Hi Ines, our insect lab steers live Madagascar hissing cockroaches by radio, and new students need something to practise on before they touch an animal. I'd like a radio-steered cockroach set: a working control backpack sitting on a life-size jointed dummy of the insect. We'd build 20 a year for our own benches and repair them ourselves. The dummy needn't walk. It should hold any pose of a stride, with the leg roots swinging 42, 28 and 17 degrees from front to hind, and with 5 g on its back. The animal is about 64 mm long, 21 wide and 14 high when it crouches, with antennae 0.7 mm thick.

The pack sends 3 V pulses to both antennae and both tail feelers, with a common return in the thorax. It has to run 0.8 hours on a charge at about 0.1 W, reach across a 10 m room and charge without coming off. Keep it under 2 g, because the same pack later goes on a live insect. It should come off and go back on by hand. Dummy and pack together should feel like the animal, so around 10 g and never over 13. Students are clumsy: a 1 N push up or down on any foot mustn't break a leg.

Please aim for 300 dollars a set in materials and bought-in work. Our maker is a small prototype shop, parts and electronics both. There's no money for moulds, and one technician puts each set together by hand under a microscope.

## Design

**1. What the legs must carry**

Dummy, pack and payload weigh about 16 g, or 0.157 N. On a tripod, one side takes about half of that. If all of it falls on the hind foot, up to 28 mm aft of its root, the root must hold 0.078 × 28 = 2.2 N mm. The harder case is a student's thumb, 1 N up or down on a foot.

**2. Twenty-four hinges that hold without adjustment**

Each leg has four hinges: root, hip, knee and ankle. A plain screw clamping two links would hold by its tightness. With a 0.25 mm pitch, a quarter turn moves the head 0.06 mm, so every joint would feel different and work loose.

Instead, a tongue turns on a brass sleeve and the screw seats hard on that sleeve. An O-ring under the head presses the tongue on its boss. At a middle or hind hip the sleeve is 1.96 mm long and the tongue 1.5 mm thick, which leaves 0.46 mm for a 0.6 mm cord: 23% squeeze, set by two machined lengths and not by the technician's wrist.

| Hinge | Ring force, estimated | Holds | Asked |
|---|---|---|---|
| Root | 5.1 N | about 7.5 N mm, estimated | 2.2 N mm |
| Middle and hind hip, knee | 3.5 N | lap stays shut to 3.5 × 1.5 = 5.2 N mm | under 2 N mm |
| Ankle, front hip and knee | 2.2 N | lap stays shut to 2.2 × 1.15 = 2.5 N mm | about 1 N mm |

Three hinge sizes cover all 24 joints, which keeps the bought parts few. Heels and necks on the links stop each joint at the ends of its travel.

**3. Reaching the root screws**

The roots turn about a crosswise axis, and their screw heads lie under 6 mm from the midline in a body 8 to 10.5 mm to each side. With the roots screwed straight to the thorax, no straight driver could reach them past the flank. So each pair of legs is built on a small breastplate, the sternum, outside the body. One screw from below draws it against a rib in the thorax. A damaged pair comes out on that screw, after any pair ahead of it.

**4. Resin trunk, nylon legs**

The legs alone are 24 different links, left and right. At 20 sets a year each mould would make 20 parts, so moulding fails the cost aim. Everything with a free shape is printed.

- The trunk is resin, which shows skin pits 0.07 mm deep. It is split into head, three thoracic segments and abdomen. The segments and abdomen locate on 6 × 2.6 mm oval pegs, the head on a round neck, and all are glued.
- The abdomen is hollow. That takes out roughly 0.9 cm³, about 1 g, and a 3 mm hole drains the liquid resin.
- Legs and sterna are sintered PA12, which bends where resin snaps. The ring's seat on each tongue carries 0.3 mm of stock and is milled to thickness, because a sintered face is too rough to set a squeeze of 0.14 mm.

**5. A thumb on the hind foot**

In the crouch, the hind femur's neck is among the hardest-worked sections. It is 2.6 × 1.5 mm, with the foot 14.9 mm along the femur from the hip and 15.4 mm to the side. At 1 N:

- bending, at the edge of the eye: 13.4 / (2.6 × 1.5² / 6) = 14 MPa
- twist: 15.4 / (0.235 × 2.6 × 1.5²) = 11 MPa
- together: √(14² + 3 × 11²) = 24 MPa, against 48 MPa for the nylon

**6. Radio and energy inside 2 g**

One chip holds both controller and 2.4 GHz radio. Two separate chips would need a longer board and more soldering. Receiving, it draws 24 mA, so a 20 mAh cell gives 20/24 = 0.83 h at 24 mA × 3.7 V = 0.09 W. A 15 mAh cell would stop after 0.63 h. A 40 mAh cell would weigh about 1.4 g and take the pack over 2 g.

The board is 24.5 × 10.4 × 0.6 mm in four layers: 153 mm³ × 1.85 = 0.28 g. With cell (0.7 g), chip, magnets, saddle and small parts the pack comes to about 1.5 g.

The cell charges in place through two solder domes 2 mm apart. The charger chip, 2 × 3 × 0.9 mm, sits under the board, over a hollow in the back. A slide switch under the right edge works the regulator's enable, so off means dead electrodes.

**7. The cell goes behind the board**

Laid flat on the board, the cell would put its foil over the crystal and the aerial. It lies on a printed saddle at the rear edge instead, tilted 14 degrees to follow the back, and overhangs by about 10 mm. A finger on that tail would bend a 0.6 mm board, so the saddle has a foot that rests on the abdomen.

**8. On and off by hand**

A strap round the thorax would cross the leg roots, and the lowest screw heads clear the table by only 0.15 mm. Screws into resin would wear and need a tool. Two pairs of 3 × 1 mm disc magnets, 17.7 mm apart, hold the pack. Flared mouths in the back guide the upper discs in, and a 7.4 mm rib across each bed carries the board when an edge is pressed. The rear pair sits 0.8 mm left of the midline, away from the aerial.

**9. Five wires to the insect**

The electrodes are coated stainless wire, 0.2 mm over the coat, with 2 mm bared. Both antenna wires and the common leave by a four-way flat plug at the front. The antenna stubs are 0.7 mm steel tube with a 0.3 mm bore that takes the wire. The two tail wires end in a brass socket, a slit tube that pushes 3 mm on to a tinned copper stub on the right. They run aft, one over the cell and one beside it. Soldered to the stub itself, they would tie the pack to the insect until an iron freed it. A push of 0.5 N along the stub has a lever of 0.55 mm on its foot: 0.5 × 0.55 / 0.0123 = 22 MPa, and 25 MPa with the plain pressure, against about 33 MPa for soft copper. Pushed askew, the stub bends far sooner: across its tip, 6.8 mm out, 33 × 0.0123 / 6.8 = 0.06 N is enough. It must change to hard phosphor bronze wire. A lacquered copper jumper carries the left antenna's line on the board.

**Making**

- Trunk and saddle: resin printed; segments drilled for the sternum screws.
- Legs and sterna: PA12 sintered, drilled; ring seats on the legs milled.
- Sleeves and tail socket: brass tube, faced and parted off; the socket's mouth is slit and pinched.
- Antenna stubs, jumper, copper stub: bent.
- Board: etched and reflowed; wires soldered by hand.
- Bought: 27 thread-forming screws, 24 O-rings, magnets, cell, sockets, switch, radio and charger chips.

**Assembly and service**

1. Glue the trunk on its pegs, then the head with its antenna stubs, then two magnets in the back.
2. Build each pair of legs on its sternum, link by link, driving each screw until it seats.
3. Screw the sterna in, hind pair first.
4. Solder the board and load the firmware through the two sockets before the cell closes off the rear one. Later updates come by radio or by spring pins under the left edge.
5. Glue the other two magnets under the board and the saddle on its rear edge, letting the epoxy set with the pack on the back so that the foot rests. Fit and wrap the cell.
6. Set the pack on its magnets. Solder the antenna and common wires to the plug, pot them and latch the plug. Solder the tail wires round their brass socket while it is off the stub, trim their ends and push the socket on. Put all five bared tips in their holes, and fix the tail wires with wax.

**Check against the brief**

| Target | Verdict |
|---|---|
| Life size, 64 × 21 × 14 mm | Met within 1 mm for the body |
| Root swings 42, 28, 17 degrees | Met, with stops at both ends; a front leg must first be opened at hip and knee to pass the middle leg |
| Holds a pose with 5 g | To be tested; the root has an estimated margin above three |
| 1 N on any foot | 24 MPa at the hind femur in the crouch; other poses to be tested |
| 3 V pulses to four points and a common | Wiring met, pulses to be tested; the resin carries no current, so the dummy can't prove the path through tissue |
| 0.8 h at about 0.1 W | To be tested: 0.83 h and 0.09 W by sum while receiving, a margin of only 4% on a new cell; sending all the time, at 29 mA, would give 0.69 h. At a full 0.1 W it is missed, with 20 × 3.7 / 100 = 0.74 h: the receiver must sleep between commands, or the cell grow to about 25 mAh, for which the pack has the grams |
| 10 m reach | To be tested; a magnet sits 1.5 mm from the aerial's notch |
| Charges in place | To be tested; both contacts are in reach on top, and the charger chip is under the board |
| Pack under 2 g | Met by sum, about 1.5 g; for the live insect, a carrier for the two lower magnets is still to be drawn |
| Off and on by hand | To be tested: magnets, plug and tail socket all part without a tool, and the stub stands a straight push of 0.5 N by sum; the socket's grip, and whether the stub stands a student's push, are open, and its soft copper has to go first |
| Around 10 g, at most 13 | About 11 g with all the screws; inside the limit |
| 20 a year, no moulds | Met |
| Repaired by the lab | Legs come apart by screwdriver, but the sternum screws cut their thread in resin; how often they can be driven again isn't shown, and if it is too seldom the ribs need brass inserts and machine screws |
| 300 dollars | Not costed; printing, one chip and three hinge sizes serve it, but quotes for prints, milling, board and bought parts have to be added up before release |

One more weak spot stays open. The hip and knee screws of the middle and hind legs have only 1.5 diameters of thread, because the belly leaves no height for more. They must be seated with the fingertips. Before release, the torque that strips them has to be measured in sintered bosses, and the technician and the lab given a driver that slips below it.

design.py (build123d, millimetres) builds the pieces and their assembly, and ends with product, the parts list, where each made piece names the folder of its shop programs. Its other words: bodies: what moves as one, the first standing still; joins: how the copies of a body hold; joints: a tree, each at 0 in the pose drawn; stops: copies that meet at the end of a range; cables: drawn only; order: each copy with the way it comes from, and how far; show: about six seconds of the product at work; carries: the load of its use; yearly: how many are made in a year; spec: the ratings, loads, sizes and flows of such a product; drives: what moves each axis; tools: tool points with their payload; balances: it walks, flies, swims or balances. Part 1 of 2:

FILE: design.py
"""Radio-steered hissing cockroach: the stimulation backpack, on a life-size jointed stand-in for the living animal.

The nose is at x = 0 and the tail points to +x; the animal's left side is -y.
"""
import functools
import math
from bisect import bisect
from collections import namedtuple

from build123d import *


# ---------------------------------------------------------------- body
SKIN = [  # x, half width, height of the rim, of the crown and of the belly
    (0.9, 2.8, 4.2, 6.6, 4.4), (1.5, 4.0, 3.9, 7.4, 4.3), (2.5, 5.4, 3.6, 8.5, 4.3), (4.5, 7.2, 3.5, 10.2, 4.3),
    (7, 8.4, 3.8, 11.6, 4.2), (11, 9.2, 4.4, 12.8, 4.2), (15, 10.0, 5.2, 13.9, 4.2), (20, 10.3, 6.0, 14.0, 4.2),
    (25, 10.6, 5.9, 13.9, 4.2), (30, 10.6, 6.4, 13.8, 4.1), (36, 10.7, 5.9, 13.6, 3.8), (42, 10.8, 5.2, 13.0, 3.4),
    (48, 10.5, 4.1, 11.5, 2.5), (54, 9.8, 2.9, 9.2, 1.4), (59, 7.9, 2.2, 6.6, 0.9), (62, 5.3, 2.0, 4.6, 1.0),
    (63.8, 2.0, 1.9, 2.9, 1.3)]
FULLNESS = 2.15  # of the back's arch: 2 is an ellipse
LIP = 0.8  # the beaded margin of the plates
SHIELD_RELIEF = [  # x, y, height, length, width of the head shield's dish, humps and furrows
    (4.4, 0, -0.6, 1.7, 1.6), (6.4, 2.8, 0.45, 1.6, 1.3), (4.6, 4.8, -0.8, 1.6, 1.0)]
SEAMS = [(11.2, 0.2), (18.5, 1.8), (25.7, 2.3)]  # rear edge of each thoracic plate: x on the midline, sweep of its lobes
SHINGLE = 0.3  # each plate starts so far under the one before
FOLD_WIDTH, FOLD_DEPTH = 0.3, 0.6  # the crease at each seam
BAND_ENDS = [28.7, 33.6, 39.3, 44.9, 49.9, 54.3, 58.2, 61.2]  # rear edges of the abdominal plates
COLLAR = 1.1  # the smooth strip behind each of them
SPIRACLE_R, SPIRACLE_DEPTH, SPIRACLE_BEHIND, SPIRACLE_ACROSS, SPIRACLES = 0.8, 0.25, 1.9, 0.8, 6
PIT_R, PIT_DEPTH, PIT_STEP, PITTED = 0.3, 0.12, 14, 3  # the last plates are pitted, in two rows, every so many degrees round the back
STIPPLE_R, STIPPLE_DEPTH, STIPPLE_ROW_STEP = 0.2, 0.07, 0.9  # the thoracic plates' flanks are finely stippled, in rows before the rear edge
STIPPLE_ANGLES, SHIELD_ROWS, PLATE_ROWS = range(24, 62, 6), 2, 5  # degrees over the rim
WRINKLE, WRINKLE_DEPTH, WRINKLED = (0.25, 2.2), 0.14, 4  # half its width and length; the first abdominal plates are wrinkled on their flanks
WRINKLE_AT = [(0.45, 18), (0.45, 54), (0.62, 26), (0.62, 46), (0.78, 36)]  # share of a plate's length, and degrees over the rim
GRANULE_R, GRANULE_HEIGHT, GRANULE_SHARE, GRANULE_ANGLES = 0.25, 0.14, 0.92, range(14, 60, 11)  # a row along the rear edge of those plates
CERCUS_AT, CERCUS_SPLAY, CERCUS_LENGTH, CERCUS_D = (62, 3.1, 2.1), 22, 2.6, (1.7, 0.8)
CERCUS_IMPLANT, CERCUS_HOLE_FLOOR = 1.2, 1.9  # along the cercus, and height
SPIGOT, SPIGOT_Z, SPIGOT_LENGTH = (6, 2.6), 10, 2
GUT = [(27.5, 2.6, 1.1, 10), (31, 5.5, 2.6, 9), (38, 6.5, 2.8, 8.4), (45, 5.5, 2.3, 7.6), (50, 2.5, 1.2, 6.6)]  # x, half width, half height, middle
DRAIN_X, DRAIN_D = 30.5, 3  # lets the liquid resin out of it, between the hind hips
GLUE_GAP = 0.1
ELECTRODE_HOLE = 0.4
COMMON_AT, COMMON_DEPTH = (16.6, 3.2), 4.5  # the common electrode in the mesothorax

HEAD_AT, HEAD_R, HEAD_HALF_HEIGHT = (2.4, 0, 3.7), 2.5, 2.5
NECK_X, NECK_D, NECK_TOP = 0.9, 1.4, 3.7  # from the head's centre
EYE_AT, EYE_R = (-0.9, 1.0, 0.4), 1.2
MOUTH_AT, MOUTH_R, PALP_D, PALP_LENGTH = (0.3, 0, -1.9), 1.1, 0.7, 2.2
ANTENNA_AT, ANTENNA_DIP = (1.3, 1.2, 3.2), 4  # floor of the socket in the head
ANTENNA_D, ANTENNA_WALL = 0.7, 0.2  # a tube, so that the electrode goes in
ANTENNA_ROOT, ANTENNA_BEND, ANTENNA_BEND_R, ANTENNA_TIP = 2.6, 60, 2.5, 1.1
ANTENNA_ROLL = {"left": 95, "right": 0}  # from curling up to curling back; the left stub lies under the shield's rim

# ---------------------------------------------------------------- legs
# Links and sterna are of sintered nylon, dyed black, which bends where resin snaps.
# Each cuticle hinge is a lap joint: a tongue turns on a brass sleeve, which a thread-forming screw seats on the boss of the link before.
# An O-ring round the sleeve, under the screw's head, presses the tongue on the boss and holds the pose. Joints and shins are stouter than the animal's
Hinge = namedtuple("Hinge", "screw pitch length head pilot sleeve ring tongue boss eye floor neck")  # ring: the O-ring's cord; eye: a radius, the boss's too; neck: half its width
ROOT = Hinge(screw=1.2, pitch=0.25, length=4.5, head=(3.0, 0.4), pilot=1.0, sleeve=1.9, ring=0.8, tongue=1.7, boss=3.1, eye=1.7, floor=1.85, neck=1.45)  # body-coxa
HIP = Hinge(screw=1.0, pitch=0.25, length=3.5, head=(2.8, 0.3), pilot=0.8, sleeve=1.7, ring=0.6, tongue=1.5, boss=1.6, eye=1.5, floor=1.65, neck=1.3)  # coxa-femur
KNEE = HIP._replace(neck=1.0)
ANKLE = Hinge(screw=0.8, pitch=0.2, length=3, head=(2.0, 0.25), pilot=0.65, sleeve=1.2, ring=0.5, tongue=1.2, boss=1.45, eye=1.15, floor=1.3, neck=0.7)
HINGES = {"coxa": ROOT, "hip": HIP, "knee": KNEE, "ankle": ANKLE}
FRONT_HINGES = HINGES | {"hip": ANKLE._replace(neck=0.95), "knee": ANKLE._replace(neck=0.8)}  # the short forelegs take the ankle's size
# The screw is driven until it seats: the sleeve's length and the tongue's milled thickness set the squeeze. A dry nylon patch locks it, and no hinge is glued.
# A hip's or knee's thread strips at about 45 N; 2 N on a hind foot prise at it with 14 N.
RING_SQUEEZE = 0.23
RING_STRETCH = 0.1  # its bore is so much under the sleeve
LAP_PLAY = 0.02  # the tongue is drawn so far off the boss that its ring presses it on
SCREW_PLAY, RUNNING_PLAY = 0.05, 0.05  # of the screw in its sleeve, which is drawn capillary tube, and of the sleeve in the eye
LEAD_IN = 0.1  # the countersink by which they enter eye and boss
SEAT_STOCK = 0.3  # printed on each ring's seat, and milled off to the tongue's thickness
HEEL = (0.3, 0.8)  # from and to where a tongue's stop meets the rebate's floor, sideways from the screw, as shares of the eye
SLANTED_STOP = 70  # links that fold closer than this stop neck against wall
LEG_Y, HEAD_CLEAR = 2.4, 0.15  # coxae from the midline; the screws' heads over the floor
COXA_SLOPE, COXA_SHOULDER_OUT, COXA_NECK = 20, 0.85, 3.0
# Each sternum comes out downward with its pair of legs, on one screw of the roots' size, which draws its waist against a rib in the thorax.
STERNUM_HALF, STERNUM_TOP, STERNUM_WAIST, STERNUM_EDGE = ROOT.boss + ROOT.tongue, 2.6, 1.1, 0.4  # top and waist from the roots' axis
STERNUM_HOLE, RIB_WIDTH, RIB_PILOT, RIB_PILOT_DEPTH = 1.3, 2.8, 1.05, 2.9
RECESS_HALF_WIDTH, RECESS_FRONT, RECESS_GAP = 5.1, 2.5, 0.2

# root: x and z of the body-coxa axis; coxa to tarsus: lengths; swing: range of the coxa; hip, knee: the least, the present and
# the greatest angle between the links; ankle: the tarsus's turn inward; curl: of the tarsus; widths: of femur, tibia and tarsus; spines: in each row
Leg = namedtuple("Leg", "root coxa femur tibia tarsus swing hip knee ankle curl widths spines hinges")
LEGS = {
    "front": Leg((7.0, 5.5), 5.6, 5.7, 4.2, 3.8, 42, (40, 44, 76), (55, 104, 125), 30, 55, (2.2, 1.9, 1.2), 1, FRONT_HINGES),
    "middle": Leg((15.2, 5.6), 7.6, 8.5, 7.0, 6.2, 28, (48, 52, 92), (81, 92, 125), 22, 70, (2.9, 2.2, 1.3), 3, HINGES),
    "hind": Leg((23.6, 5.9), 6.4, 9.5, 9.0, 7.4, 17, (40, 107, 120), (50, 109, 132), 6, 16, (3.2, 2.2, 1.4), 5, HINGES)}
ANKLE_RANGE = (-15, 35)
TARSUS_NECK = 1.4  # the flat length of its tongue
FOLD_PLAY = 0.12  # between a coxa and its folded thigh
SPINE_D, SPINE_LENGTH, SPINE_LEAN, SPINE_PITCH, SPINE_SET_BACK, SPINE_ROOT = (0.7, 0.35), 2.0, 50, 1.15, 1.8, 0.55  # spines and claws are blunt
SPINE_ROWS = [(0, 0, 1), (180, 0, 1), (55, 0.35, 0.8), (125, 0.35, 0.8), (225, -0.55, 0.9), (315, -0.55, 0.9)]  # angle round the shin, stagger, size
SHIN_AXIS = (-0.5, 0.2)  # height of the spines' roots over the lap face of the knee, and of the ankle
TARSOMERES = (0.27, 0.17, 0.15, 0.14, 0.27)  # shares of a foot's length
TARSOMERE_TAPER, TARSOMERE_FLARE = 0.1, 0.2  # each bead starts so much thinner than the one before, and swells so much
PAD_R, CLAW_D, CLAW_LENGTH, CLAW_SPLAY = 0.6, (0.6, 0.35), 0.95, 50

# ---------------------------------------------------------------- backpack; its origin is on the board's underside, below the chip's centre
PACK_AT = (31.8, 0, 14.7)
BOARD_FRONT, BOARD_LENGTH, BOARD_WIDTH = -11.2, 24.5, 10.4
BOARD_T = 0.6
BOARD_REAR = BOARD_FRONT + BOARD_LENGTH
CHIP_SIDE, CHIP_T = 6, 0.9  # VQFN-40, 0.5 mm pitch
TERMINALS, TERMINAL_PITCH, TERMINAL = 10, 0.5, (0.25, 0.1, 0.2)  # on each side: the steps in which the solder climbs
CRYSTAL_AT, CRYSTAL = (5.6, -2.3), (1.6, 2.0, 0.5)  # 2016 package
WAYS, WAY_PITCH, FLEX_WIDTH, FLEX_T = 4, 0.5, 2.5, 0.3  # FFC/FPC, four ways at 0.5 mm pitch
SOCKET, SOCKET_BACK, SOCKET_SILL, SOCKET_MOUTH = (3, 4, 0.9), 1.0, 0.2, 2.6
LATCH_LENGTH, LATCH_WIDTH, LATCH_T, LATCH_LIP = 1.65, 3.0, 0.4, (0.3, 2.2)
CONTACT_WIDTH, CONTACT_LENGTH, CONTACT_TAIL, CONTACT_GRIP = 0.2, 0.8, 0.4, 0.1  # the plug, 0.30 +/- 0.03, springs each jaw by 0.07 to 0.13
TAB = (0.7, 0.5, 0.5)
FRONT_SOCKET_AT, REAR_SOCKET_AT = (-6.0, 0.25), (7.8, 0.6)  # the middle of each one's closed back
LATCH_OPEN = 60  # the rear socket is the programmer's, and stands open and empty
SOCKET_DIMPLE_D, SOCKET_DIMPLE_Y = 0.25, 1.6
SWITCH, SWITCH_AT, SWITCH_TRAVEL = (5.5, 2.5, 0.7), (-1.8, 3.95), 1.5  # under the board's right edge
SLIDER, KNOB, SLIDER_PLAY = (2.0, 1.4, 0.4), (1.0, 0.8), 0.05  # the knob's width, and how far it stands out
CHARGER, CHARGER_AT = (2, 3, 0.9), (0.5, 0)  # DFN-8, under the board
CHARGE_AT, CHARGE_R, CHARGE_HEIGHT = {"plus": (-7.1, 3.95), "minus": (-9.1, 3.95)}, 0.7, 0.25  # two domes of solder, for the charger's clip
PLUG_LENGTH = 6.3
LAND_FROM, ELECTRODE_WAYS = 4.5, {"right": 1, "common": 3, "left": 4}  # its conductors are bared from there on for the electrodes
POTTING = (2.0, 2.4, 0.45)  # epoxy over the lands, which grips the wires' coats
STUB_AT, STUB_RISE, STUB_HEADING, STUB_LENGTH = (-4.65, 1.9), 10, 103, 6.4
WIRE_D, WIRE_BEND_R, WIRE_LEG, WIRE_HOLE = 0.5, 0.55, 1.2, 0.7
WIRE_FOOT = -0.5  # their ends, under the board
SLEEVE_D, SLEEVE_FROM, SLEEVE_LENGTH = 0.9, 0.1, 3.1
TAIL_SOCKET_D, TAIL_SOCKET_LENGTH, TAIL_GRIP = 0.9, 4.6, 3.0  # a tube that is pushed so far on to the stub
TAIL_SLIT = (0.2, 2.5)  # width, and length from its mouth
BEAD_D, BEAD_LENGTH = 1.4, 1.9
JUMPER_AT, JUMPER_R, JUMPER_STRAIGHT = (-5.35, -2.3), 1.2, 0.1  # midway between its two holes
JUMPER_DAB_R, JUMPER_DAB_HEIGHT = 0.8, 0.7
AMBER_X, AMBER_WIDTH, TAPE_T = 0.2, 4, 0.06
CELL, CELL_AT, CELL_TILT, CELL_EDGE_R = (9.5, 10, 3), (14.1, 0, 0.4), 14, 0.8  # the pouch without its terrace, and the middle of its lower front edge
SIDE_SEAM_T, SIDE_SEAM_Z, SIDE_SEAM_SHORT = 0.15, (0.3, 1.9), 0.3  # folded up along each side
TERRACE_LENGTH, TERRACE_Z, TERRACE_T = 3, 1.0, 0.3
SEAM_ROLL_D, SEAM_ROLL_LENGTH, SEAM_ROLL_Y = 0.9, 4.1, 3.55
GUARD = (2.4, 6, 0.7)  # the cell's protection board
LEAD_D, LEAD_BEND_R, LEAD_HOLE = 0.35, 1.2, 0.4  # its two leads, AWG 36 in PTFE
LEAD_HOLES = {"plus": (11.45, 4.3), "minus": (12.45, 4.3)}
WRAP_FROM, WRAP_WIDTH, WRAP_FRONT_TOP, WRAP_FLAP = 11.6, 7, 3.7, 2.3
WRAP_TO = WRAP_FROM + WRAP_WIDTH
SADDLE_KEEL, SADDLE_SIDE = (-0.75, -1.9), (0, -1.75)  # its underside at the wrap's two edges: along the middle, and at the sides
KEEL_FROM, KEEL_WIDTH = 10.4, 7.6  # the lower jaw, glued under the board's end
SADDLE_LAP, SADDLE_JAW_Y, SADDLE_LEAD_IN = 1.1, (1.6, 3), 0.3  # the two upper jaws, on each side of the programmer's cable, and their chamfer
SLOT_PLAY = 0.4  # over the board, for its 0.1 and the print's 0.25; epoxy fills it
FOOT_X, FOOT_SUNK, FOOT_WIDTH = (19.3, 20.9), (0.08, -0.02), 3  # its sole follows the plate, and takes a finger on the cell's tail to the abdomen, past the board
MAGNET_D, MAGNET_T, MAGNET_AT = 3, 1, ((-8.7, 0), (9.0, -0.8))  # the rear one keeps 1.5 from the aerial's notch
BED_D, BED_GAP, BED_FLARE = 5, 0.1, 0.9  # the collar round each magnet, its top under the board, and the height of its 45 degree mouth
REST, REST_GAP = (7.4, 1.4), 0.05  # the rib across each collar: the board's edge bears 4 N before the magnets let go
HOLLOW_X, HOLLOW_UNDER, HOLLOW_R = 0.5, 1.4, 12  # the back is hollowed to so far under the board, and clears regulator and charger by 0.4
WAX_AT, WAX_R = (63.1, 3.5, 2.7), {-1: 1.15, 1: 0.8}
WAX_RUN_TO, WAX_RUN_D = (59.6, 7.3, 2.7), (2.0, 1.3)
ELECTRODE_D, BARED = 0.2, 2  # 0.127 mm stainless wire in PFA

SIDES = {"left": -1, "right": 1}
ON_FLOOR = (Align.CENTER, Align.CENTER, Align.MIN)
FROM_BACK = (Align.MIN, Align.CENTER, Align.MIN)


def polar(length, angle):
    return Vector(length * math.cos(math.radians(angle)), length * math.sin(math.radians(angle)))


def taper(start, end, diameters):
    """A cone from start to end."""
    way = Vector(end) - Vector(start)
    return Solid.make_cone(diameters[0] / 2, diameters[1] / 2, way.length, Plane(start, z_dir=way))


def ball(centre, radius):
    return Solid.make_sphere(radius, Plane(centre, z_dir=(1, 0, 0)))


# ---------------------------------------------------------------- the skin
def skin(x):
    """Half width, rim, crown and belly at x, on curves through the rows that never overshoot them."""
    rates = [[(v - u) / (b[0] - a[0]) for u, v in zip(a[1:], b[1:])] for a, b in zip(SKIN, SKIN[1:])]
    slopes = [rates[0], *([2 * p * q / (p + q) if p * q > 0 else 0 for p, q in zip(a, b)] for a, b in zip(rates, rates[1:])), rates[-1]]
    k = min(max(bisect([row[0] for row in SKIN], x) - 1, 0), len(SKIN) - 2)
    step = SKIN[k + 1][0] - SKIN[k][0]
    t = (x - SKIN[k][0]) / step
    return [(1 + 2 * t) * (1 - t) ** 2 * a + t * (1 - t) ** 2 * step * p + t * t * (3 - 2 * t) * b + t * t * (t - 1) * step * q
            for a, b, p, q in zip(SKIN[k][1:], SKIN[k + 1][1:], slopes[k], slopes[k + 1])]


def back(x, angle, sunk=0.0):
    """y and z on the back at x, from the right rim (0 degrees) over the crown to the left rim (180)."""
    half, rim, crown, _ = skin(x)
    half, rim, crown = half - sunk, rim + LIP / 2 + 0.2 * sunk, crown - sunk * min(1, (crown - rim) / 5)
    way = polar(1, angle)
    reach = (abs(way.X) ** FULLNESS + abs(way.Y) ** FULLNESS) ** (-1 / FULLNESS)
    y, z = half * reach * way.X, rim + (crown - rim) * reach * way.Y
    relief = sum(high * math.exp(-((x - at) / long) ** 2 - ((abs(y) - out) / wide) ** 2) for at, out, high, long, wide in SHIELD_RELIEF)
    return y, z + relief * min(1, 3 * way.Y)


def over_back(x, angle, height, sunk=0.0):
    """A plane so high over the back: its x points out of the skin, its z round the body."""
    at, ahead, aside = (Vector(u, *back(u, turn, sunk)) for u, turn in ((x, angle), (x + 0.1, angle), (x, angle + 1)))
    out = (aside - at).cross(ahead - at).normalized()
    return Plane(at + out * height, x_dir=out, z_dir=aside - at)


def dimple(x, angle, radius, depth, sunk=0.0):
    """The ball that leaves a dimple in the back."""
    return Solid.make_sphere(radius, over_back(x, angle, radius - depth, sunk))


def both_flanks(angles):
    return [turn for angle in angles for turn in (angle, 180 - angle)]


def stipple(seam, rows, sunk=lambda x: 0.0):
    """Staggered rows of pits before a thoracic plate's rear edge."""
    stations = [(seam[0] - (k + 0.5) * STIPPLE_ROW_STEP, k % 2 * STIPPLE_ANGLES.step / 2) for k in range(rows)]
    return [dimple(x, turn, STIPPLE_R, STIPPLE_DEPTH, sunk(x)) for x, shift in stations for turn in both_flanks(angle + shift for angle in STIPPLE_ANGLES)]


def body_section(x, sunk, step=15):
    """The body's outline at x: back, beaded margins and belly."""
    arch = [back(x, angle, sunk) for angle in range(0, 181, step)]
    (half, rim), belly = arch[0], skin(x)[3] + 0.4 * sunk
    under = [((half - LIP) * s / 3, belly + (rim - 0.8 * LIP - belly) * abs(s / 3) ** 2.5) for s in range(-3, 4)]
    with BuildSketch(Plane.YZ.offset(x)) as section:
        with BuildLine():
            Spline(*arch)
            ThreePointArc(arch[-1], (-half - LIP / 8, rim - LIP / 2), under[0])
            Spline(*under)
            ThreePointArc(under[-1], (half + LIP / 8, rim - LIP / 2), arch[0])
        make_face()
    return section.sketch


def behind(seam, further=0.0):
    """All that lies behind a thoracic plate's rear edge."""
    x, sweep = seam
    half = skin(x + sweep)[0] + 0.5
    edge = [(x + further + sweep * 1.15 * abs(k / 4) ** 3, half * k / 4) for k in range(-4, 5)]
    far = SKIN[-1][0] + 10
    with BuildPart() as room:
        with BuildSketch():
            with BuildLine():
                Spline(*edge)
                Polyline(edge[-1], (edge[-1][0], half + 5), (far, half + 5), (far, -half - 5), (edge[0][0], -half - 5), edge[0])
            make_face()
        extrude(amount=20)
    return room.part


def fold(seam):
    """The floor of the crease behind a thoracic plate."""
    first, last = seam[0] - 0.3, sum(seam) + 0.6
    with BuildPart() as floor:
        loft([body_section(first + (last - first) * k / 2, FOLD_DEPTH) for k in range(3)])
        add(behind(seam), mode=Mode.INTERSECT)
        add(behind(seam, 1.5 * FOLD_WIDTH), mode=Mode.SUBTRACT)
    return floor.part


def spigot(seam, grow=0.0):
    """The oval peg by which a segment locates in the next; grown, the socket for it."""
    with BuildPart() as peg:
        with BuildSketch(Plane.YZ.offset(seam[0] - 0.5)):
            with Locations((0, SPIGOT_Z)):
                SlotOverall(SPIGOT[0] + 2 * grow, SPIGOT[1] + 2 * grow)
        extrude(amount=SPIGOT_LENGTH + 0.5 + 2 * grow)
        if not grow:
            chamfer(peg.faces().sort_by(Axis.X)[-1].edges(), 0.4)
    return peg.part


@functools.cache
def leg_recesses():
    """For each pair of legs, the hollow in which its coxae and their screws lie, and the pocket for its sternum, with the rib that this is screwed to."""
    recesses = []
    for leg in LEGS.values():
        (x, z), hip = leg.root, leg.hinges["hip"]
        top, front, rear = z + ROOT.floor + RECESS_GAP, x - RECESS_FRONT, x + leg.coxa + hip.floor
        with BuildPart() as recess:
            with BuildSketch(Plane.XZ):
                Polygon((front, 0), (rear, 0), (rear, lap_height(hip) + hip.boss + RECESS_GAP), (x + COXA_NECK, top), (x - ROOT.eye, top), (front, z + ROOT.eye / 2), align=None)
            extrude(amount=RECESS_HALF_WIDTH, both=True)
            with BuildSketch(Plane.XZ):
                with Locations((x, z / 2)):
                    SlotCenterToCenter(z, ROOT.sleeve + 2 * ROOT.ring + RECESS_GAP, rotation=90)
            extrude(amount=ROOT.boss + grip(ROOT) + ROOT.head[1] + RECESS_GAP, both=True)
            with Locations((x, 0, z)):
                Box(2 * ROOT.eye + RECESS_GAP, 2 * STERNUM_HALF + RECESS_GAP, STERNUM_TOP, align=ON_FLOOR)
            chamfer(recess.faces().sort_by(Axis.Z)[-1].edges(), STERNUM_EDGE)
            with Locations((x, 0, z + STERNUM_WAIST)):
                Box(2 * ROOT.eye + RECESS_GAP, RIB_WIDTH, STERNUM_TOP, align=ON_FLOOR, mode=Mode.SUBTRACT)
            with Locations((x, 0)):
                add(led_in_hole(RIB_PILOT, z + STERNUM_WAIST, RIB_PILOT_DEPTH))
        recesses.append(recess.part)
    return recesses


def magnet_bed(x, y):
    foot = 3 * MAGNET_T
    with BuildPart() as bed:
        with BuildSketch(Plane.XY.offset(PACK_AT[2] - foot)):
            with Locations((PACK_AT[0] + x, y)):
                Circle(BED_D / 2)
        extrude(amount=foot - BED_GAP)
        with BuildSketch(Plane.XY.offset(PACK_AT[2] - foot)):
            with Locations((PACK_AT[0] + x, 0)):
                SlotOverall(*REST, rotation=90)
        extrude(amount=foot - REST_GAP)
    return bed.part


def magnet_seat(x, y):
    """The pocket for a magnet in the back, under a flared mouth that gathers the backpack's magnet from 1 mm aside."""
    radius = (MAGNET_D + GLUE_GAP) / 2
    with BuildPart() as seat:
        with Locations((PACK_AT[0] + x, y, PACK_AT[2] - 2 * MAGNET_T)):
            Cylinder(radius, 2 * MAGNET_T, align=ON_FLOOR)
        with Locations((PACK_AT[0] + x, y, PACK_AT[2] - BED_FLARE)):
            Cone(radius, radius + BED_FLARE, BED_FLARE, align=ON_FLOOR)
    return seat.part


def spheroid(radius, half_height):
    with BuildPart() as shape:
        with BuildSketch(Plane.XZ):
            Ellipse(radius, half_height)
            split(bisect_by=Plane.YZ)
        revolve(axis=Axis.Z)
    return shape.part


def antenna_plane(side, roll=0):
    """Where an antenna starts: x runs out of the head, y the way it curls."""
    out = Vector(0, side * math.cos(math.radians(ANTENNA_DIP)), -math.sin(math.radians(ANTENNA_DIP)))
    up = Vector(1, 0, 0).cross(out) * side
    curl = up * math.cos(math.radians(roll)) + Vector(math.sin(math.radians(roll)), 0, 0)
    return Plane((ANTENNA_AT[0], side * ANTENNA_AT[1], ANTENNA_AT[2]), x_dir=out, z_dir=out.cross(curl))


def make_head():
    with BuildPart() as head:
        add(spheroid(HEAD_R, HEAD_HALF_HEIGHT))
        with Locations((NECK_X, 0, 0)):
            Cylinder(NECK_D / 2, NECK_TOP, align=ON_FLOOR)
        chamfer(head.edges().sort_by(Axis.Z)[-1], 0.2)
        add(ball(MOUTH_AT, MOUTH_R))
        for side in SIDES.values():
            add(ball((EYE_AT[0], side * EYE_AT[1], EYE_AT[2]), EYE_R))
            root = Vector(MOUTH_AT) + (0, side * 0.5, 0.3)
            add(taper(root, root + polar(PALP_LENGTH, side * 55) + (0, 0, -0.8), (PALP_D + 0.2, PALP_D)))
            with Locations(Pos(-Vector(HEAD_AT)) * antenna_plane(side).location * Rot(0, 90, 0)):
                Cylinder((ANTENNA_D + GLUE_GAP) / 2, HEAD_R, align=ON_FLOOR, mode=Mode.SUBTRACT)
    return head.part


def antenna_path():
    with BuildLine() as path:
        root = Line((0, 0), (ANTENNA_ROOT, 0))
        curl = JernArc(root @ 1, root % 1, ANTENNA_BEND_R, ANTENNA_BEND)
        PolarLine(curl @ 1, ANTENNA_TIP, ANTENNA_BEND)
    return Wire(path.edges())


def make_antenna_stub():
    path = antenna_path()
    with BuildPart() as stub:
        with BuildSketch(Plane.YZ):
            Circle(ANTENNA_D / 2)
            Circle(ANTENNA_D / 2 - ANTENNA_WALL, mode=Mode.SUBTRACT)
        sweep(path=path)
    return stub.part


def make_prothorax():
    """The first segment, with the shield that hoods the head."""
    first, last = SKIN[0][0], sum(SEAMS[0]) + 0.4
    stations = [first + (last - first) * (k / 12) ** 1.3 for k in range(13)]
    with BuildPart() as segment:
        loft([body_section(x, 0, step=9) for x in stations])
        add(behind(SEAMS[0]), mode=Mode.SUBTRACT)
        add(stipple(SEAMS[0], SHIELD_ROWS), mode=Mode.SUBTRACT)
        add(spigot(SEAMS[0]))
        add(leg_recesses()[0], mode=Mode.SUBTRACT)
        with Locations(HEAD_AT):
            add(spheroid(HEAD_R + 0.2, HEAD_HALF_HEIGHT + 0.2), mode=Mode.SUBTRACT)
        with Locations(Vector(HEAD_AT) + (NECK_X, 0, 0)):
            Cylinder((NECK_D + GLUE_GAP) / 2, NECK_TOP, align=ON_FLOOR, mode=Mode.SUBTRACT)
    return segment.part


def thoracic_segment(k):
    """The segment between two seams: it starts sunk under the plate before, and swells to its own rear edge."""
    first, last = SEAMS[k - 1][0] - 0.3, sum(SEAMS[k]) + 0.8
    sunk = lambda x: SHINGLE * ((last - x) / (last - first)) ** 2
    with BuildPart() as segment:
        loft([body_section(x, sunk(x)) for x in (first + (last - first) * i / 5 for i in range(6))])
        add(behind(SEAMS[k - 1], FOLD_WIDTH), mode=Mode.INTERSECT)
        add(behind(SEAMS[k]), mode=Mode.SUBTRACT)
        add(stipple(SEAMS[k], PLATE_ROWS, sunk), mode=Mode.SUBTRACT)
        add(fold(SEAMS[k - 1]))
        add(spigot(SEAMS[k]))
        add(spigot(SEAMS[k - 1], GLUE_GAP / 2), mode=Mode.SUBTRACT)
        for recess in leg_recesses()[k - 1:k + 1]:
            add(recess, mode=Mode.SUBTRACT)
    return segment.part


COMMON_TOP = back(COMMON_AT[0], math.degrees(math.acos(COMMON_AT[1] / skin(COMMON_AT[0])[0])))[1]


def make_mesothorax():
    with BuildPart() as segment:
        add(thoracic_segment(1))
        with Locations((*COMMON_AT, COMMON_TOP - COMMON_DEPTH)):
            Cylinder(ELECTRODE_HOLE / 2, COMMON_DEPTH + 1, align=ON_FLOOR, mode=Mode.SUBTRACT)
    return segment.part


def make_metathorax():
    with BuildPart() as segment:
        add(thoracic_segment(2))
        add(magnet_bed(*MAGNET_AT[0]))
        add(magnet_seat(*MAGNET_AT[0]), mode=Mode.SUBTRACT)
    return segment.part


def on_cercus(side, along):
    return Vector(CERCUS_AT[0], side * CERCUS_AT[1], CERCUS_AT[2]) + polar(along, side * CERCUS_SPLAY)


def gut_section(x, half_width, half_height, middle):
    with BuildSketch(Plane.YZ.offset(x)) as section:
        with Locations((0, middle)):
            Ellipse(half_width, half_height)
    return section.sketch


@functools.cache
def make_abdomen():
    """Nine overlapping bands round the hollow of the gut, with spiracles, wrinkles, granules, pits and cerci."""
    plate = ((0, 0.5), (0.3, 0.15), (0.7, 0), (1, 0.3))  # share of a plate's length, and of the shingle by which it is sunk
    with BuildPart() as abdomen:
        first = SEAMS[2][0] - 0.3
        loft([body_section(first + (BAND_ENDS[0] - first) * share, SHINGLE * sunk) for share, sunk in ((0, 1), (0.5, 0.7), (1, 0.6))])
        add(behind(SEAMS[2], FOLD_WIDTH), mode=Mode.INTERSECT)
        add(fold(SEAMS[2]))
        for start, end in zip(BAND_ENDS, [*BAND_ENDS[1:], SKIN[-1][0]]):
            collar = min(COLLAR, (end - start) / 4)
            loft([body_section(x, FOLD_DEPTH) for x in (start, start + FOLD_WIDTH)])
            loft([body_section(x, 1.1 * SHINGLE) for x in (start + FOLD_WIDTH, start + collar)])
            loft([body_section(start + collar + (end - start - collar) * share, SHINGLE * sunk) for share, sunk in plate])
        for side in SIDES.values():
            for start in BAND_ENDS[:SPIRACLES]:
                add(dimple(start + SPIRACLE_BEHIND, math.degrees(math.acos(side * SPIRACLE_ACROSS)), SPIRACLE_R, SPIRACLE_DEPTH, 0.2 * SHINGLE), mode=Mode.SUBTRACT)
            add(taper(on_cercus(side, 0), on_cercus(side, CERCUS_LENGTH), CERCUS_D))
            implant = on_cercus(side, CERCUS_IMPLANT)
            with Locations((implant.X, implant.Y, CERCUS_HOLE_FLOOR)):
                Cylinder(ELECTRODE_HOLE / 2, 3, align=ON_FLOOR, mode=Mode.SUBTRACT)
        for start, end in list(zip(BAND_ENDS, BAND_ENDS[1:]))[-PITTED:]:
            add([dimple(start + (end - start) * share, 90 + (k + shift) * PIT_STEP, PIT_R, PIT_DEPTH)
                 for share, shift, steps in ((0.55, 0, range(-3, 4)), (0.82, 0.5, range(-4, 4))) for k in steps], mode=Mode.SUBTRACT)
        wrinkled, wrinkle = list(zip(BAND_ENDS, BAND_ENDS[1:]))[:WRINKLED], spheroid(*WRINKLE)
        add([over_back(start + (end - start) * share, turn, WRINKLE[0] - WRINKLE_DEPTH, 0.1 * SHINGLE).location * wrinkle
             for start, end in wrinkled for share, angle in WRINKLE_AT for turn in both_flanks([angle])], mode=Mode.SUBTRACT)
        add([Solid.make_sphere(GRANULE_R, over_back(start + (end - start) * GRANULE_SHARE, turn, GRANULE_HEIGHT - GRANULE_R, 0.2 * SHINGLE))
             for start, end in wrinkled for turn in both_flanks(GRANULE_ANGLES)])
        with Locations(Vector(PACK_AT) + (HOLLOW_X, 0, HOLLOW_R - HOLLOW_UNDER)):
            Cylinder(HOLLOW_R, BOARD_WIDTH, rotation=(90, 0, 0), mode=Mode.SUBTRACT)
        add(magnet_bed(*MAGNET_AT[1]))
        add(magnet_seat(*MAGNET_AT[1]), mode=Mode.SUBTRACT)
        add(spigot(SEAMS[2], GLUE_GAP / 2), mode=Mode.SUBTRACT)
        add(leg_recesses()[2], mode=Mode.SUBTRACT)
        loft([gut_section(*row) for row in GUT], mode=Mode.SUBTRACT)
        with Locations((DRAIN_X, 0, 0)):
            Cylinder(DRAIN_D / 2, GUT[1][3], align=ON_FLOOR, mode=Mode.SUBTRACT)
    return abdomen.part


# ---------------------------------------------------------------- hinges and legs
# Each link lies along x from the screw in its tongue, as on the left side; a turn is its angle to the link before.
# Its lap faces lie on z = 0: tongues under that plane, bosses over it.
def tongue(hinge, length, stops, plane=Plane.XY):
    """An eye on a flat neck. Each of the stops, (turn, 1 for the greatest or -1 for the least), is a heel that meets the rebate's floor."""
    with BuildPart() as blade:
        with BuildSketch(plane.offset(-LAP_PLAY)):
            Circle(hinge.eye)
            Rectangle(length, 2 * hinge.neck, align=(Align.MIN, Align.CENTER))
            for turn, way in stops:
                heel = [(0, 0), (-0.9 * hinge.eye, 0), *((-hinge.floor, way * aside * hinge.eye) for aside in HEEL), (0, way * 0.95 * hinge.eye)]
                Polygon(*[Vector(corner).rotate(Axis.Z, -turn) for corner in heel[::-way]], align=None)
        extrude(amount=-hinge.tongue)
    return blade.part


def neck_length(hinge, least):
    """How far a tongue runs flat, to pass under the link before when the angle between them is the least."""
    way = polar(1, least)
    return max((hinge.eye + hinge.neck * way.X) / way.Y, hinge.eye + 0.5) + 0.1


def grip(hinge):
    """From the boss to the screw's head: the sleeve's length."""
    return round(hinge.tongue + hinge.ring * (1 - RING_SQUEEZE), 2)


def ring_gap(hinge):
    return grip(hinge) - hinge.tongue - LAP_PLAY


def lap_height(hinge):
    """Of an upright hinge's lap face over the floor."""
    return HEAD_CLEAR + hinge.head[1] + grip(hinge)


def knuckle(hinge):
    with BuildPart() as boss:
        Cylinder(hinge.eye, hinge.boss, align=ON_FLOOR)
        fillet(boss.faces().sort_by(Axis.Z)[-1].edges(), 0.4 * hinge.eye)
    return boss.part


def rebate(hinge, fold=0):
    """The room under a boss for the next link's tongue; where that link folds back by the turn fold, its neck stops on a slanted wall."""
    reach = 6
    with BuildPart() as room:
        with BuildSketch():
            with Locations((-hinge.floor, 0)):
                Rectangle(reach, 2 * reach, align=(Align.MIN, Align.CENTER))
            if fold:
                with Locations(polar(hinge.neck, fold + math.copysign(90, fold))):
                    Rectangle(reach, reach, rotation=fold, align=(Align.MIN, Align.MAX if fold > 0 else Align.MIN))
        extrude(amount=-reach)
    return room.part


def led_in_hole(d, mouth, depth):
    """A hole up from its countersunk mouth at that height."""
    with BuildPart() as hole:
        with BuildSketch(Plane.XZ):
            Polygon((0, mouth - LEAD_IN), (d / 2 + 2 * LEAD_IN, mouth - LEAD_IN), (d / 2, mouth + LEAD_IN), (d / 2, mouth + depth), (0, mouth + depth), align=None)
        revolve(axis=Axis.Z)
    return hole.part


def eye_hole(hinge):
    return led_in_hole(hinge.sleeve + RUNNING_PLAY, -LAP_PLAY - hinge.tongue, hinge.tongue + LAP_PLAY)


def pilot_hole(hinge):
    return led_in_hole(hinge.pilot, 0, hinge.boss + 0.5)


def limb_section(x, width, low, high, roundness, aside=0):
    with BuildSketch(Plane.YZ.offset(x)) as section:
        with Locations((aside, (low + high) / 2)):
            RectangleRounded(width, high - low, roundness * min(width, high - low))
    return section.sketch


def make_sternum():
    """The breastplate of one segment: the boss of both roots, with their common axis along y at the origin, between two ears that stop their heels."""
    with BuildPart() as sternum:
        with Locations((0, 0, ROOT.floor)):
            Box(2 * ROOT.eye, 2 * STERNUM_HALF, STERNUM_TOP - ROOT.floor, align=ON_FLOOR)
        chamfer(sternum.faces().sort_by(Axis.Z)[-1].edges(), STERNUM_EDGE)
        with BuildSketch(Plane.XZ):
            Circle(ROOT.eye)
            Rectangle(2 * ROOT.eye, ROOT.floor, align=(Align.CENTER, Align.MIN))
        extrude(amount=ROOT.boss, both=True)
        with Locations(*[Plane((0, 0, way * STERNUM_WAIST), x_dir=(1, 0, 0), z_dir=(0, 0, way)) for way in (-1, 1)]):
            Box(3 * ROOT.eye, ROOT.head[0] + RECESS_GAP, STERNUM_TOP, align=ON_FLOOR, mode=Mode.SUBTRACT)
        with Locations(*[Plane((0, side * ROOT.boss, 0), z_dir=(0, -side, 0)) for side in SIDES.values()]):
            add(pilot_hole(ROOT), mode=Mode.SUBTRACT)
        add(led_in_hole(STERNUM_HOLE, -STERNUM_WAIST, 3 * STERNUM_WAIST), mode=Mode.SUBTRACT)
    return sternum.part


def coxa_root(leg):
    """The middle of a left coxa's lap face at the body, from its hip."""
    return Vector(-leg.coxa, LEG_Y - ROOT.boss, leg.root[1] - lap_height(leg.hinges["hip"]))


def ankle_at(leg):
    """The middle of a tibia's lap face at the ankle, from its knee."""
    return Vector(leg.tibia, 0, lap_height(ANKLE) - lap_height(leg.hinges["knee"]))


def thigh(leg, grow=0.0):
    """The swelling of a femur, from its neck to the knee."""
    hip, knee = leg.hinges["hip"], leg.hinges["knee"]
    neck, shoulder = neck_length(hip, leg.hip[0]), leg.femur - knee.floor - 0.1
    rows = [(neck - 0.1, 2 * hip.neck - 0.1, 0.02 - hip.tongue, -0.06, 0.15), (neck + 0.4 * (shoulder - neck), leg.widths[0], -hip.tongue - 0.2, 0.55 * knee.boss, 0.35),
            (shoulder, 0.5 * leg.widths[0] + 0.85 * knee.eye, 0.1 - hip.tongue, knee.boss - 0.05, 0.25), (leg.femur, 2 * knee.eye - 0.4, -0.6, knee.boss - 0.25, 0.25)]
    with BuildPart() as swelling:
        loft([limb_section(x, width + 2 * grow, low - grow, high + grow, roundness) for x, width, low, high, roundness in rows])
    return swelling.part


def coxa(leg, side):
    """The hip plate, hollowed for the folded thigh; its origin is the coxa-femur screw, and its root lies forward and above."""
    hip, rise, shoulder, slope = leg.hinges["hip"], coxa_root(leg).Z, ROOT.eye + 0.3 - leg.coxa, polar(1, COXA_SLOPE)
    root = Plane(coxa_root(leg), x_dir=(slope.X, 0, -slope.Y), z_dir=(0, 1, 0))
    width, floor = 2 * hip.eye, -hip.floor - 0.05
    rows = [(shoulder, 3.3, min(0.8, rise - 6.2 - 0.95 * shoulder), rise + 0.8, 0.3, -COXA_SHOULDER_OUT),
            (0.4 * shoulder + 0.6 * floor, width + 0.1, -1.0, 0.45 * rise + 0.75 * hip.boss, 0.3, -0.3 * COXA_SHOULDER_OUT),
            (floor, width - 0.1, -hip.tongue, hip.boss + 0.25, 0.2), (0, width - 0.3, -0.7, hip.boss - 0.25, 0.2)]
    with BuildPart() as link:
        loft([limb_section(*row) for row in rows])
        add(knuckle(hip))
        add(tongue(ROOT, COXA_NECK, [(COXA_SLOPE - 90, -1), (COXA_SLOPE - 90 + leg.swing, 1)], root))
        add(rebate(hip, leg.hip[0] - 180), mode=Mode.SUBTRACT)
        add(thigh(leg, FOLD_PLAY), rotation=(0, 0, leg.hip[0] - 180), mode=Mode.SUBTRACT)
        add([pilot_hole(hip), root.location * eye_hole(ROOT)], mode=Mode.SUBTRACT)
        if side > 0:
            mirror(about=Plane.XZ, mode=Mode.REPLACE)
    return link.part


def femur(leg, side):
    """Trochanter and thigh."""
    hip, knee = leg.hinges["hip"], leg.hinges["knee"]
    with BuildPart() as link:
        add(thigh(leg))
        add(tongue(hip, neck_length(hip, leg.hip[0]) + 0.6, [(leg.hip[2] - 180, 1)]))
        with Locations((leg.femur, 0)):
            add(knuckle(knee))
            add(rebate(knee, (180 - leg.knee[0]) * (leg.knee[0] <= SLANTED_STOP)), mode=Mode.SUBTRACT)
            add(pilot_hole(knee), mode=Mode.SUBTRACT)
        add(eye_hole(hip), mode=Mode.SUBTRACT)
        if side > 0:
            mirror(about=Plane.XZ, mode=Mode.REPLACE)
    return link.part


def tibia(leg, side):
    """The spined shin."""
    knee, ankle, width = leg.hinges["knee"], ankle_at(leg), leg.widths[1]
    neck, shoulder = neck_length(knee, leg.knee[0]), leg.tibia - ANKLE.floor - 0.1
    rows = [(neck - 0.1, 2 * knee.neck - 0.1, 0.02 - knee.tongue, -0.06, 0.15), (neck + 0.2 * (shoulder - neck) + 0.2, width - 0.1, -knee.tongue - 0.1, 0.5, 0.35),
            (shoulder, width, ankle.Z - 1.0, ankle.Z + ANKLE.boss - 0.15, 0.3), (leg.tibia, width - 0.2, ankle.Z - 0.5, ankle.Z + ANKLE.boss - 0.25, 0.3)]
    with BuildPart() as link:
        loft([limb_section(*row) for row in rows], ruled=True)
        add(tongue(knee, neck + 0.6, [(180 - leg.knee[2], -1)] + [(180 - leg.knee[0], 1)] * (leg.knee[0] > SLANTED_STOP)))
        with Locations(ankle):
            add(knuckle(ANKLE))
        for around, stagger, size in SPINE_ROWS:
            out = Vector(0, math.cos(math.radians(around)), math.sin(math.radians(around)))
            for k in range(leg.spines):
                lean, x = polar(SPINE_LENGTH * size * (1 - 0.06 * k), SPINE_LEAN), leg.tibia - SPINE_SET_BACK - (k - stagger) * SPINE_PITCH
                foot = Vector(x, 0, SHIN_AXIS[0] + (ankle.Z + SHIN_AXIS[1] - SHIN_AXIS[0]) * (x - neck) / (leg.tibia - neck)) + out * SPINE_ROOT
                if x > neck:
                    add(taper(foot, foot + (lean.X, 0, 0) + out * lean.Y, SPINE_D))
        with Locations(ankle):
            add(rebate(ANKLE), mode=Mode.SUBTRACT)
            add(pilot_hole(ANKLE), mode=Mode.SUBTRACT)
        add(eye_hole(knee), mode=Mode.SUBTRACT)
        if side > 0:
            mirror(about=Plane.XZ, mode=Mode.REPLACE)
    return link.part


def tarsus(leg, side):
    """Five beads that curl outward and down to the floor, with a pad between two claws."""
    middle = -LAP_PLAY - ANKLE.tongue / 2
    length, drop = leg.tarsus - TARSUS_NECK, lap_height(ANKLE) + middle - PAD_R
    with BuildPart() as link:
        add(tongue(ANKLE, TARSUS_NECK + 0.4, [(ANKLE_RANGE[0], -1), (ANKLE_RANGE[1], 1)]))
        at, gone = Vector(TARSUS_NECK, 0, middle), 0
        for k, share in enumerate(TARSOMERES):
            heading = -leg.curl * k / (len(TARSOMERES) - 1)
            step = polar(share * length, heading) + (0, 0, -drop * ((gone + share) ** 1.4 - gone ** 1.4))
            root = leg.widths[2] - k * TARSOMERE_TAPER + 0.05 * (k == 0)
            add(taper(at - step.normalized() * 0.2 * bool(k), at + step, (root, root + TARSOMERE_FLARE * (0.25 if k == len(TARSOMERES) - 1 else 1))))
            at, gone = at + step, gone + share
        add(ball(at, PAD_R))
        for way in (-1, 1):
            add(taper(at, at + polar(CLAW_LENGTH, heading + way * CLAW_SPLAY) + (0, 0, -0.25), CLAW_D))
        add(eye_hole(ANKLE), mode=Mode.SUBTRACT)
        if side > 0:
            mirror(about=Plane.XZ, mode=Mode.REPLACE)
    return link.part


def make_left_front_coxa():
    return coxa(LEGS["front"], -1)


def make_right_front_coxa():
    return coxa(LEGS["front"], 1)


def make_left_middle_coxa():
    return coxa(LEGS["middle"], -1)


def make_right_middle_coxa():
    return coxa(LEGS["middle"], 1)


def make_left_hind_coxa():
    return coxa(LEGS["hind"], -1)


def make_right_hind_coxa():
    return coxa(LEGS["hind"], 1)


def make_left_front_femur():
    return femur(LEGS["front"], -1)


def make_right_front_femur():
    return femur(LEGS["front"], 1)


def make_left_middle_femur():
    return femur(LEGS["middle"], -1)


def make_right_middle_femur():
    return femur(LEGS["middle"], 1)


def make_left_hind_femur():
    return femur(LEGS["hind"], -1)


def make_right_hind_femur():
    return femur(LEGS["hind"], 1)


def make_left_front_tibia():
    return tibia(LEGS["front"], -1)


def make_right_front_tibia():
    return tibia(LEGS["front"], 1)


def make_left_middle_tibia():
    return tibia(LEGS["middle"], -1)


def make_right_middle_tibia():
    return tibia(LEGS["middle"], 1)


def make_left_hind_tibia():
    return tibia(LEGS["hind"], -1)


def make_right_hind_tibia():
    return tibia(LEGS["hind"], 1)


def make_left_front_tarsus():
    return tarsus(LEGS["front"], -1)


def make_right_front_tarsus():
    return tarsus(LEGS["front"], 1)


def make_left_middle_tarsus():
    return tarsus(LEGS["middle"], -1)


def make_right_middle_tarsus():
    return tarsus(LEGS["middle"], 1)


def make_left_hind_tarsus():
    return tarsus(LEGS["hind"], -1)


def make_right_hind_tarsus():
    return tarsus(LEGS["hind"], 1)


def make_screw(hinge):
    """Thread-forming micro screw with a wafer head and a cross recess; the head bears on z = 0."""
    across, high = hinge.head
    with BuildPart() as screw:
        Cylinder(across / 2, high, align=ON_FLOOR)
        fillet(screw.faces().sort_by(Axis.Z)[-1].edges(), high / 2)
        Cylinder(hinge.screw / 2, hinge.length, align=(Align.CENTER, Align.CENTER, Align.MAX))
        chamfer(screw.faces().sort_by(Axis.Z)[0].edges(), 0.6 * hinge.pitch)
        with BuildSketch(Plane.XY.offset(high)):
            for turn in (0, 90):
                Rectangle(0.8 * hinge.screw, 0.2 * hinge.screw, rotation=turn)
        extrude(amount=-0.8 * high, mode=Mode.SUBTRACT)
    return screw.part


def make_ring(hinge):
    with BuildPart() as ring:
        Torus((hinge.sleeve - RING_STRETCH + hinge.ring) / 2, hinge.ring / 2)
    return ring.part


def sleeve(hinge):
    """The hinge's journal, and the distance piece on which its screw seats; it stands on the boss at z = 0."""
    with BuildPart() as journal:
        with BuildSketch():
            Circle(hinge.sleeve / 2)
            Circle((hinge.screw + SCREW_PLAY) / 2, mode=Mode.SUBTRACT)
        extrude(amount=grip(hinge))
    return journal.part


def make_root_sleeve():
    return sleeve(ROOT)


def make_leg_sleeve():
    return sleeve(HIP)


def make_ankle_sleeve():
    return sleeve(ANKLE)


def leg_axes(leg, side):
    """The middle of each of a leg's four lap faces, and the headings of its femur, tibia and tarsus."""
    upper = 180 + leg.hip[1]
    shin = upper + 180 - leg.knee[1]
    headings = [-side * angle for angle in (upper, shin, shin + leg.ankle)]
    x, z = leg.root
    hip = Vector(x + leg.coxa, side * LEG_Y, lap_height(leg.hinges["hip"]))
    knee = hip + polar(leg.femur, headings[0])
    return {"coxa": Vector(x, side * ROOT.boss, z), "hip": hip, "knee": knee, "ankle": knee + ankle_at(leg).rotate(Axis.Z, headings[1])}, headings


def screw_side(axis, side):
    """From a hinge's boss toward the head of its screw."""
    return (0, side, 0) if axis == "coxa" else (0, 0, -1)


def leg_places(leg, side):
    at, (upper, shin, foot) = leg_axes(leg, side)
    return {"coxa": Pos(at["hip"]), "femur": Pos(at["hip"]) * Rot(0, 0, upper), "tibia": Pos(at["knee"]) * Rot(0, 0, shin), "tarsus": Pos(at["ankle"]) * Rot(0, 0, foot)}


def hinge_places(size, lift):
    """For every hinge with screws of that size, the place so far from its boss toward the screw's head."""
    return [Plane(leg_axes(leg, side)[0][axis], z_dir=screw_side(axis, side)).location * Pos(0, 0, lift)
            for leg in LEGS.values() for side in SIDES.values() for axis, hinge in leg.hinges.items() if hinge.screw == size.screw]


def screw_places(size):
    return hinge_places(size, grip(size))


def ring_places(size):
    return hinge_places(size, grip(size) - ring_gap(size) / 2)


# ---------------------------------------------------------------- backpack
WAY_Y = [(k - (WAYS - 1) / 2) * WAY_PITCH for k in range(WAYS)]
TAB_AT = [(SOCKET[0] - TAB[0] / 2, way * (SOCKET[1] - TAB[1]) / 2) for way in (-1, 1)]
LAND_Y = {electrode: WAY_Y[way - 1] for electrode, way in ELECTRODE_WAYS.items()}
JUMPER_HOLES = [(JUMPER_AT[0] + way * JUMPER_R, JUMPER_AT[1]) for way in (-1, 1)]


def make_board():
    with BuildPart() as board:
        with Locations((BOARD_FRONT, 0)):
            Box(BOARD_LENGTH, BOARD_WIDTH, BOARD_T, align=FROM_BACK)
        with Locations(STUB_AT, *JUMPER_HOLES):
            Hole(WIRE_HOLE / 2)
        with Locations(*LEAD_HOLES.values()):
            Hole(LEAD_HOLE / 2)
    return board.part


def make_radio_chip():
    with BuildPart() as chip:
        Box(CHIP_SIDE, CHIP_SIDE, CHIP_T, align=ON_FLOOR)
        with PolarLocations(0, 2, angular_range=180), GridLocations(TERMINAL_PITCH, CHIP_SIDE - TERMINAL[1], TERMINALS, 2):
            Box(*TERMINAL, align=ON_FLOOR, mode=Mode.SUBTRACT)
    return chip.part


def make_charger_chip():
    """It hangs under z = 0."""
    with BuildPart() as chip:
        Box(*CHARGER, align=(Align.CENTER, Align.CENTER, Align.MAX))
    return chip.part


def make_crystal():
    with BuildPart() as crystal:
        Box(CRYSTAL[0], CRYSTAL[1], 0.6 * CRYSTAL[2], align=ON_FLOOR)
        with BuildSketch():
            RectangleRounded(CRYSTAL[0] - 0.2, CRYSTAL[1] - 0.2, 0.2)
        extrude(amount=CRYSTAL[2])
    return crystal.part

def contact_outline():
    """A forked contact with its solder tail, seen from the side."""
    jaw, post = SOCKET_SILL + FLEX_T - CONTACT_GRIP, SOCKET_BACK - CONTACT_WIDTH
    with BuildSketch(Plane.XZ) as outline:
        Polygon((-CONTACT_TAIL, 0), (SOCKET_BACK + 1.5 * CONTACT_LENGTH, 0), (SOCKET_BACK + 1.5 * CONTACT_LENGTH, SOCKET_SILL), (SOCKET_BACK, SOCKET_SILL),
                (SOCKET_BACK, jaw), (SOCKET_BACK + CONTACT_LENGTH, jaw), (SOCKET_BACK + CONTACT_LENGTH, SOCKET[2]), (post, SOCKET[2]),
                (post, SOCKET_SILL), (-CONTACT_TAIL, SOCKET_SILL), align=None)
    return outline.sketch


def make_socket_contacts():
    with BuildPart() as contacts:
        for y in WAY_Y:
            extrude(Pos(0, y) * contact_outline(), amount=CONTACT_WIDTH / 2, both=True)
    return contacts.part


def make_socket_tab():
    """The metal foot that holds a corner of the socket down, with its solder."""
    with BuildPart() as tab:
        Box(*TAB, align=ON_FLOOR)
        fillet(tab.faces().sort_by(Axis.Z)[-1].edges(), TAB[1] / 3)
    return tab.part


def make_socket_body():
    """Flip-lock FFC socket; its closed back is at x = 0 and its mouth faces +x."""
    with BuildPart() as body:
        Box(*SOCKET, align=FROM_BACK)
        with Locations((SOCKET_BACK, 0, SOCKET_SILL)):
            Box(SOCKET[0], SOCKET_MOUTH, SOCKET[2], align=FROM_BACK, mode=Mode.SUBTRACT)
        with Locations((SOCKET_BACK, 0, SOCKET_SILL + FLEX_T)):
            Box(SOCKET[0], LATCH_WIDTH, SOCKET[2], align=FROM_BACK, mode=Mode.SUBTRACT)
        add(make_socket_contacts(), mode=Mode.SUBTRACT)
        with Locations(*TAB_AT):
            Box(TAB[0], TAB[1], SOCKET[2], align=ON_FLOOR, mode=Mode.SUBTRACT)
        with BuildSketch(Plane.YZ):
            with Locations(*[(way * SOCKET_DIMPLE_Y, SOCKET[2] / 2) for way in (-1, 1)]):
                Circle(SOCKET_DIMPLE_D / 2)
        extrude(amount=SOCKET_DIMPLE_D, mode=Mode.SUBTRACT)
    return body.part


def make_socket_latch():
    """The flap that locks the flat cable; it turns about its lower rear edge, the y axis."""
    with BuildPart() as latch:
        Box(LATCH_LENGTH, LATCH_WIDTH, LATCH_T, align=FROM_BACK)
        with Locations((LATCH_LENGTH, 0, LATCH_T / 2)):
            Box(*LATCH_LIP, LATCH_T / 2, align=FROM_BACK)
        with Locations(*[(0, y, 0) for y in WAY_Y]):
            Box(CONTACT_LENGTH, CONTACT_WIDTH + 0.04, LATCH_T, align=FROM_BACK, mode=Mode.SUBTRACT)
    return latch.part


def make_electrode_plug():
    """The stiffened end of a stock flat cable, FFC/FPC 0.5 mm pitch, 0.30 +/- 0.03 thick. Its tip is at x = 0; the electrodes are soldered under its cut end."""
    with BuildPart() as plug:
        Box(PLUG_LENGTH, FLEX_WIDTH, FLEX_T, align=FROM_BACK)
    return plug.part


def make_plug_potting():
    """Epoxy under the plug's far end, round the three wires."""
    with BuildPart() as potting:
        with Locations((PLUG_LENGTH, 0, 0)):
            Box(*POTTING, align=(Align.MAX, Align.CENTER, Align.MAX))
        fillet(potting.faces().sort_by(Axis.Z)[0].edges(), POTTING[2] / 2)
        with Locations(*[(LAND_FROM, y, 0) for y in LAND_Y.values()]):
            Box(PLUG_LENGTH, ELECTRODE_D, ELECTRODE_D, align=(Align.MIN, Align.CENTER, Align.MAX), mode=Mode.SUBTRACT)
    return potting.part


def make_switch_body():
    """Slide switch; it hangs under z = 0, and its knob looks toward +y."""
    with BuildPart() as body:
        Box(*SWITCH, align=(Align.CENTER, Align.CENTER, Align.MAX))
        with Locations((0, 0, -SWITCH[2] / 2)):
            Box(SLIDER[0] + SWITCH_TRAVEL, SLIDER[1] + SLIDER_PLAY, SLIDER[2] + SLIDER_PLAY, mode=Mode.SUBTRACT)
            Box(KNOB[0] + SWITCH_TRAVEL + SLIDER_PLAY, SWITCH[1], SLIDER[2] + SLIDER_PLAY, align=(Align.CENTER, Align.MIN, Align.CENTER), mode=Mode.SUBTRACT)
    return body.part


def make_switch_slider():
    with BuildPart() as slider:
        Box(*SLIDER)
        Box(KNOB[0], SWITCH[1] / 2 + KNOB[1], SLIDER[2], align=(Align.CENTER, Align.MIN, Align.CENTER))
        chamfer(slider.edges().filter_by(Axis.Z).group_by(Axis.Y)[-1], 0.15)
    return slider.part


def make_charge_contact():
    with BuildPart() as dome:
        add(spheroid(CHARGE_R, CHARGE_HEIGHT))
        split(bisect_by=Plane.XY)
    return dome.part


def bent_wire(path):
    with BuildPart() as wire:
        with BuildSketch(Plane(path @ 0, z_dir=path % 0)):
            Circle(WIRE_D / 2)
        sweep(path=path)
    return wire.part


def stub_path():
    with BuildLine(Plane.XZ) as path:
        leg = Line((0, 0), (0, WIRE_LEG))
        bend = JernArc(leg @ 1, leg % 1, WIRE_BEND_R, STUB_RISE - 90)
        Line(bend @ 1, bend @ 1 + (bend % 1) * STUB_LENGTH)
    return Wire(path.edges())


def make_stub():
    """The cerci's terminal: a wire that stands in the board and leans out to the right."""
    return bent_wire(stub_path())


def make_stub_sleeve():
    with BuildPart() as sleeve:
        with BuildSketch():
            Circle(SLEEVE_D / 2)
            Circle(WIRE_D / 2, mode=Mode.SUBTRACT)
        extrude(amount=SLEEVE_LENGTH)
    return sleeve.part


def make_tail_socket():
    """The tube that ends the cerci's wires; its slit mouth, at z = 0, is pinched a little to grip the stub."""
    with BuildPart() as socket:
        Cylinder(TAIL_SOCKET_D / 2, TAIL_SOCKET_LENGTH, align=ON_FLOOR)
        add(led_in_hole(WIRE_D, 0, TAIL_SOCKET_LENGTH + 1), mode=Mode.SUBTRACT)
        Box(TAIL_SLIT[0], 2 * TAIL_SOCKET_D, TAIL_SLIT[1], align=ON_FLOOR, mode=Mode.SUBTRACT)
    return socket.part


def make_stub_bead():
    with BuildPart() as bead:
        Cylinder(BEAD_D / 2, BEAD_LENGTH, align=ON_FLOOR)
        fillet(bead.edges().filter_by(GeomType.CIRCLE), 0.2)
        Cylinder(TAIL_SOCKET_D / 2, BEAD_LENGTH, align=ON_FLOOR, mode=Mode.SUBTRACT)
    return bead.part


def make_jumper():
    """A loop that lies flat on two legs."""
    top, far = WIRE_LEG + WIRE_BEND_R, -WIRE_BEND_R - JUMPER_STRAIGHT
    with BuildLine() as path:
        for x in (-JUMPER_R, JUMPER_R):
            Line((x, 0, 0), (x, 0, WIRE_LEG))
            TangentArc((x, 0, WIRE_LEG), (x, -WIRE_BEND_R, top), tangent=(0, 0, 1))
            Line((x, -WIRE_BEND_R, top), (x, far, top))
        ThreePointArc((-JUMPER_R, far, top), (0, far - JUMPER_R, top), (JUMPER_R, far, top))
    return bent_wire(Wire(path.edges()))


def make_jumper_dab():
    with BuildPart() as dab:
        add(spheroid(JUMPER_DAB_R, JUMPER_DAB_HEIGHT))
        split(bisect_by=Plane.XY)
    return dab.part


def make_chip_tape():
    """Amber tape over the chip, folded down over both edges of the board."""
    edge, foot, shoulder = BOARD_WIDTH / 2, BOARD_WIDTH / 2 - 0.7, CHIP_SIDE / 2
    under = [(-edge, 0), (-foot, 0), (-shoulder, CHIP_T), (shoulder, CHIP_T), (foot, 0), (edge, 0)]
    with BuildPart() as tape:
        with BuildSketch(Plane.YZ):
            Polygon(*under, *[(y, z + TAPE_T) for y, z in under[::-1]], align=None)
            with Locations(*[(side * (edge + TAPE_T / 2), TAPE_T) for side in SIDES.values()]):
                Rectangle(TAPE_T, BOARD_T + TAPE_T, align=(Align.CENTER, Align.MAX))
        extrude(amount=AMBER_WIDTH / 2, both=True)
    return tape.part


CELL_PLACE = Pos(CELL_AT) * Rot(0, CELL_TILT, 0)
GUARD_TOP = TERRACE_Z + TERRACE_T + GUARD[2]
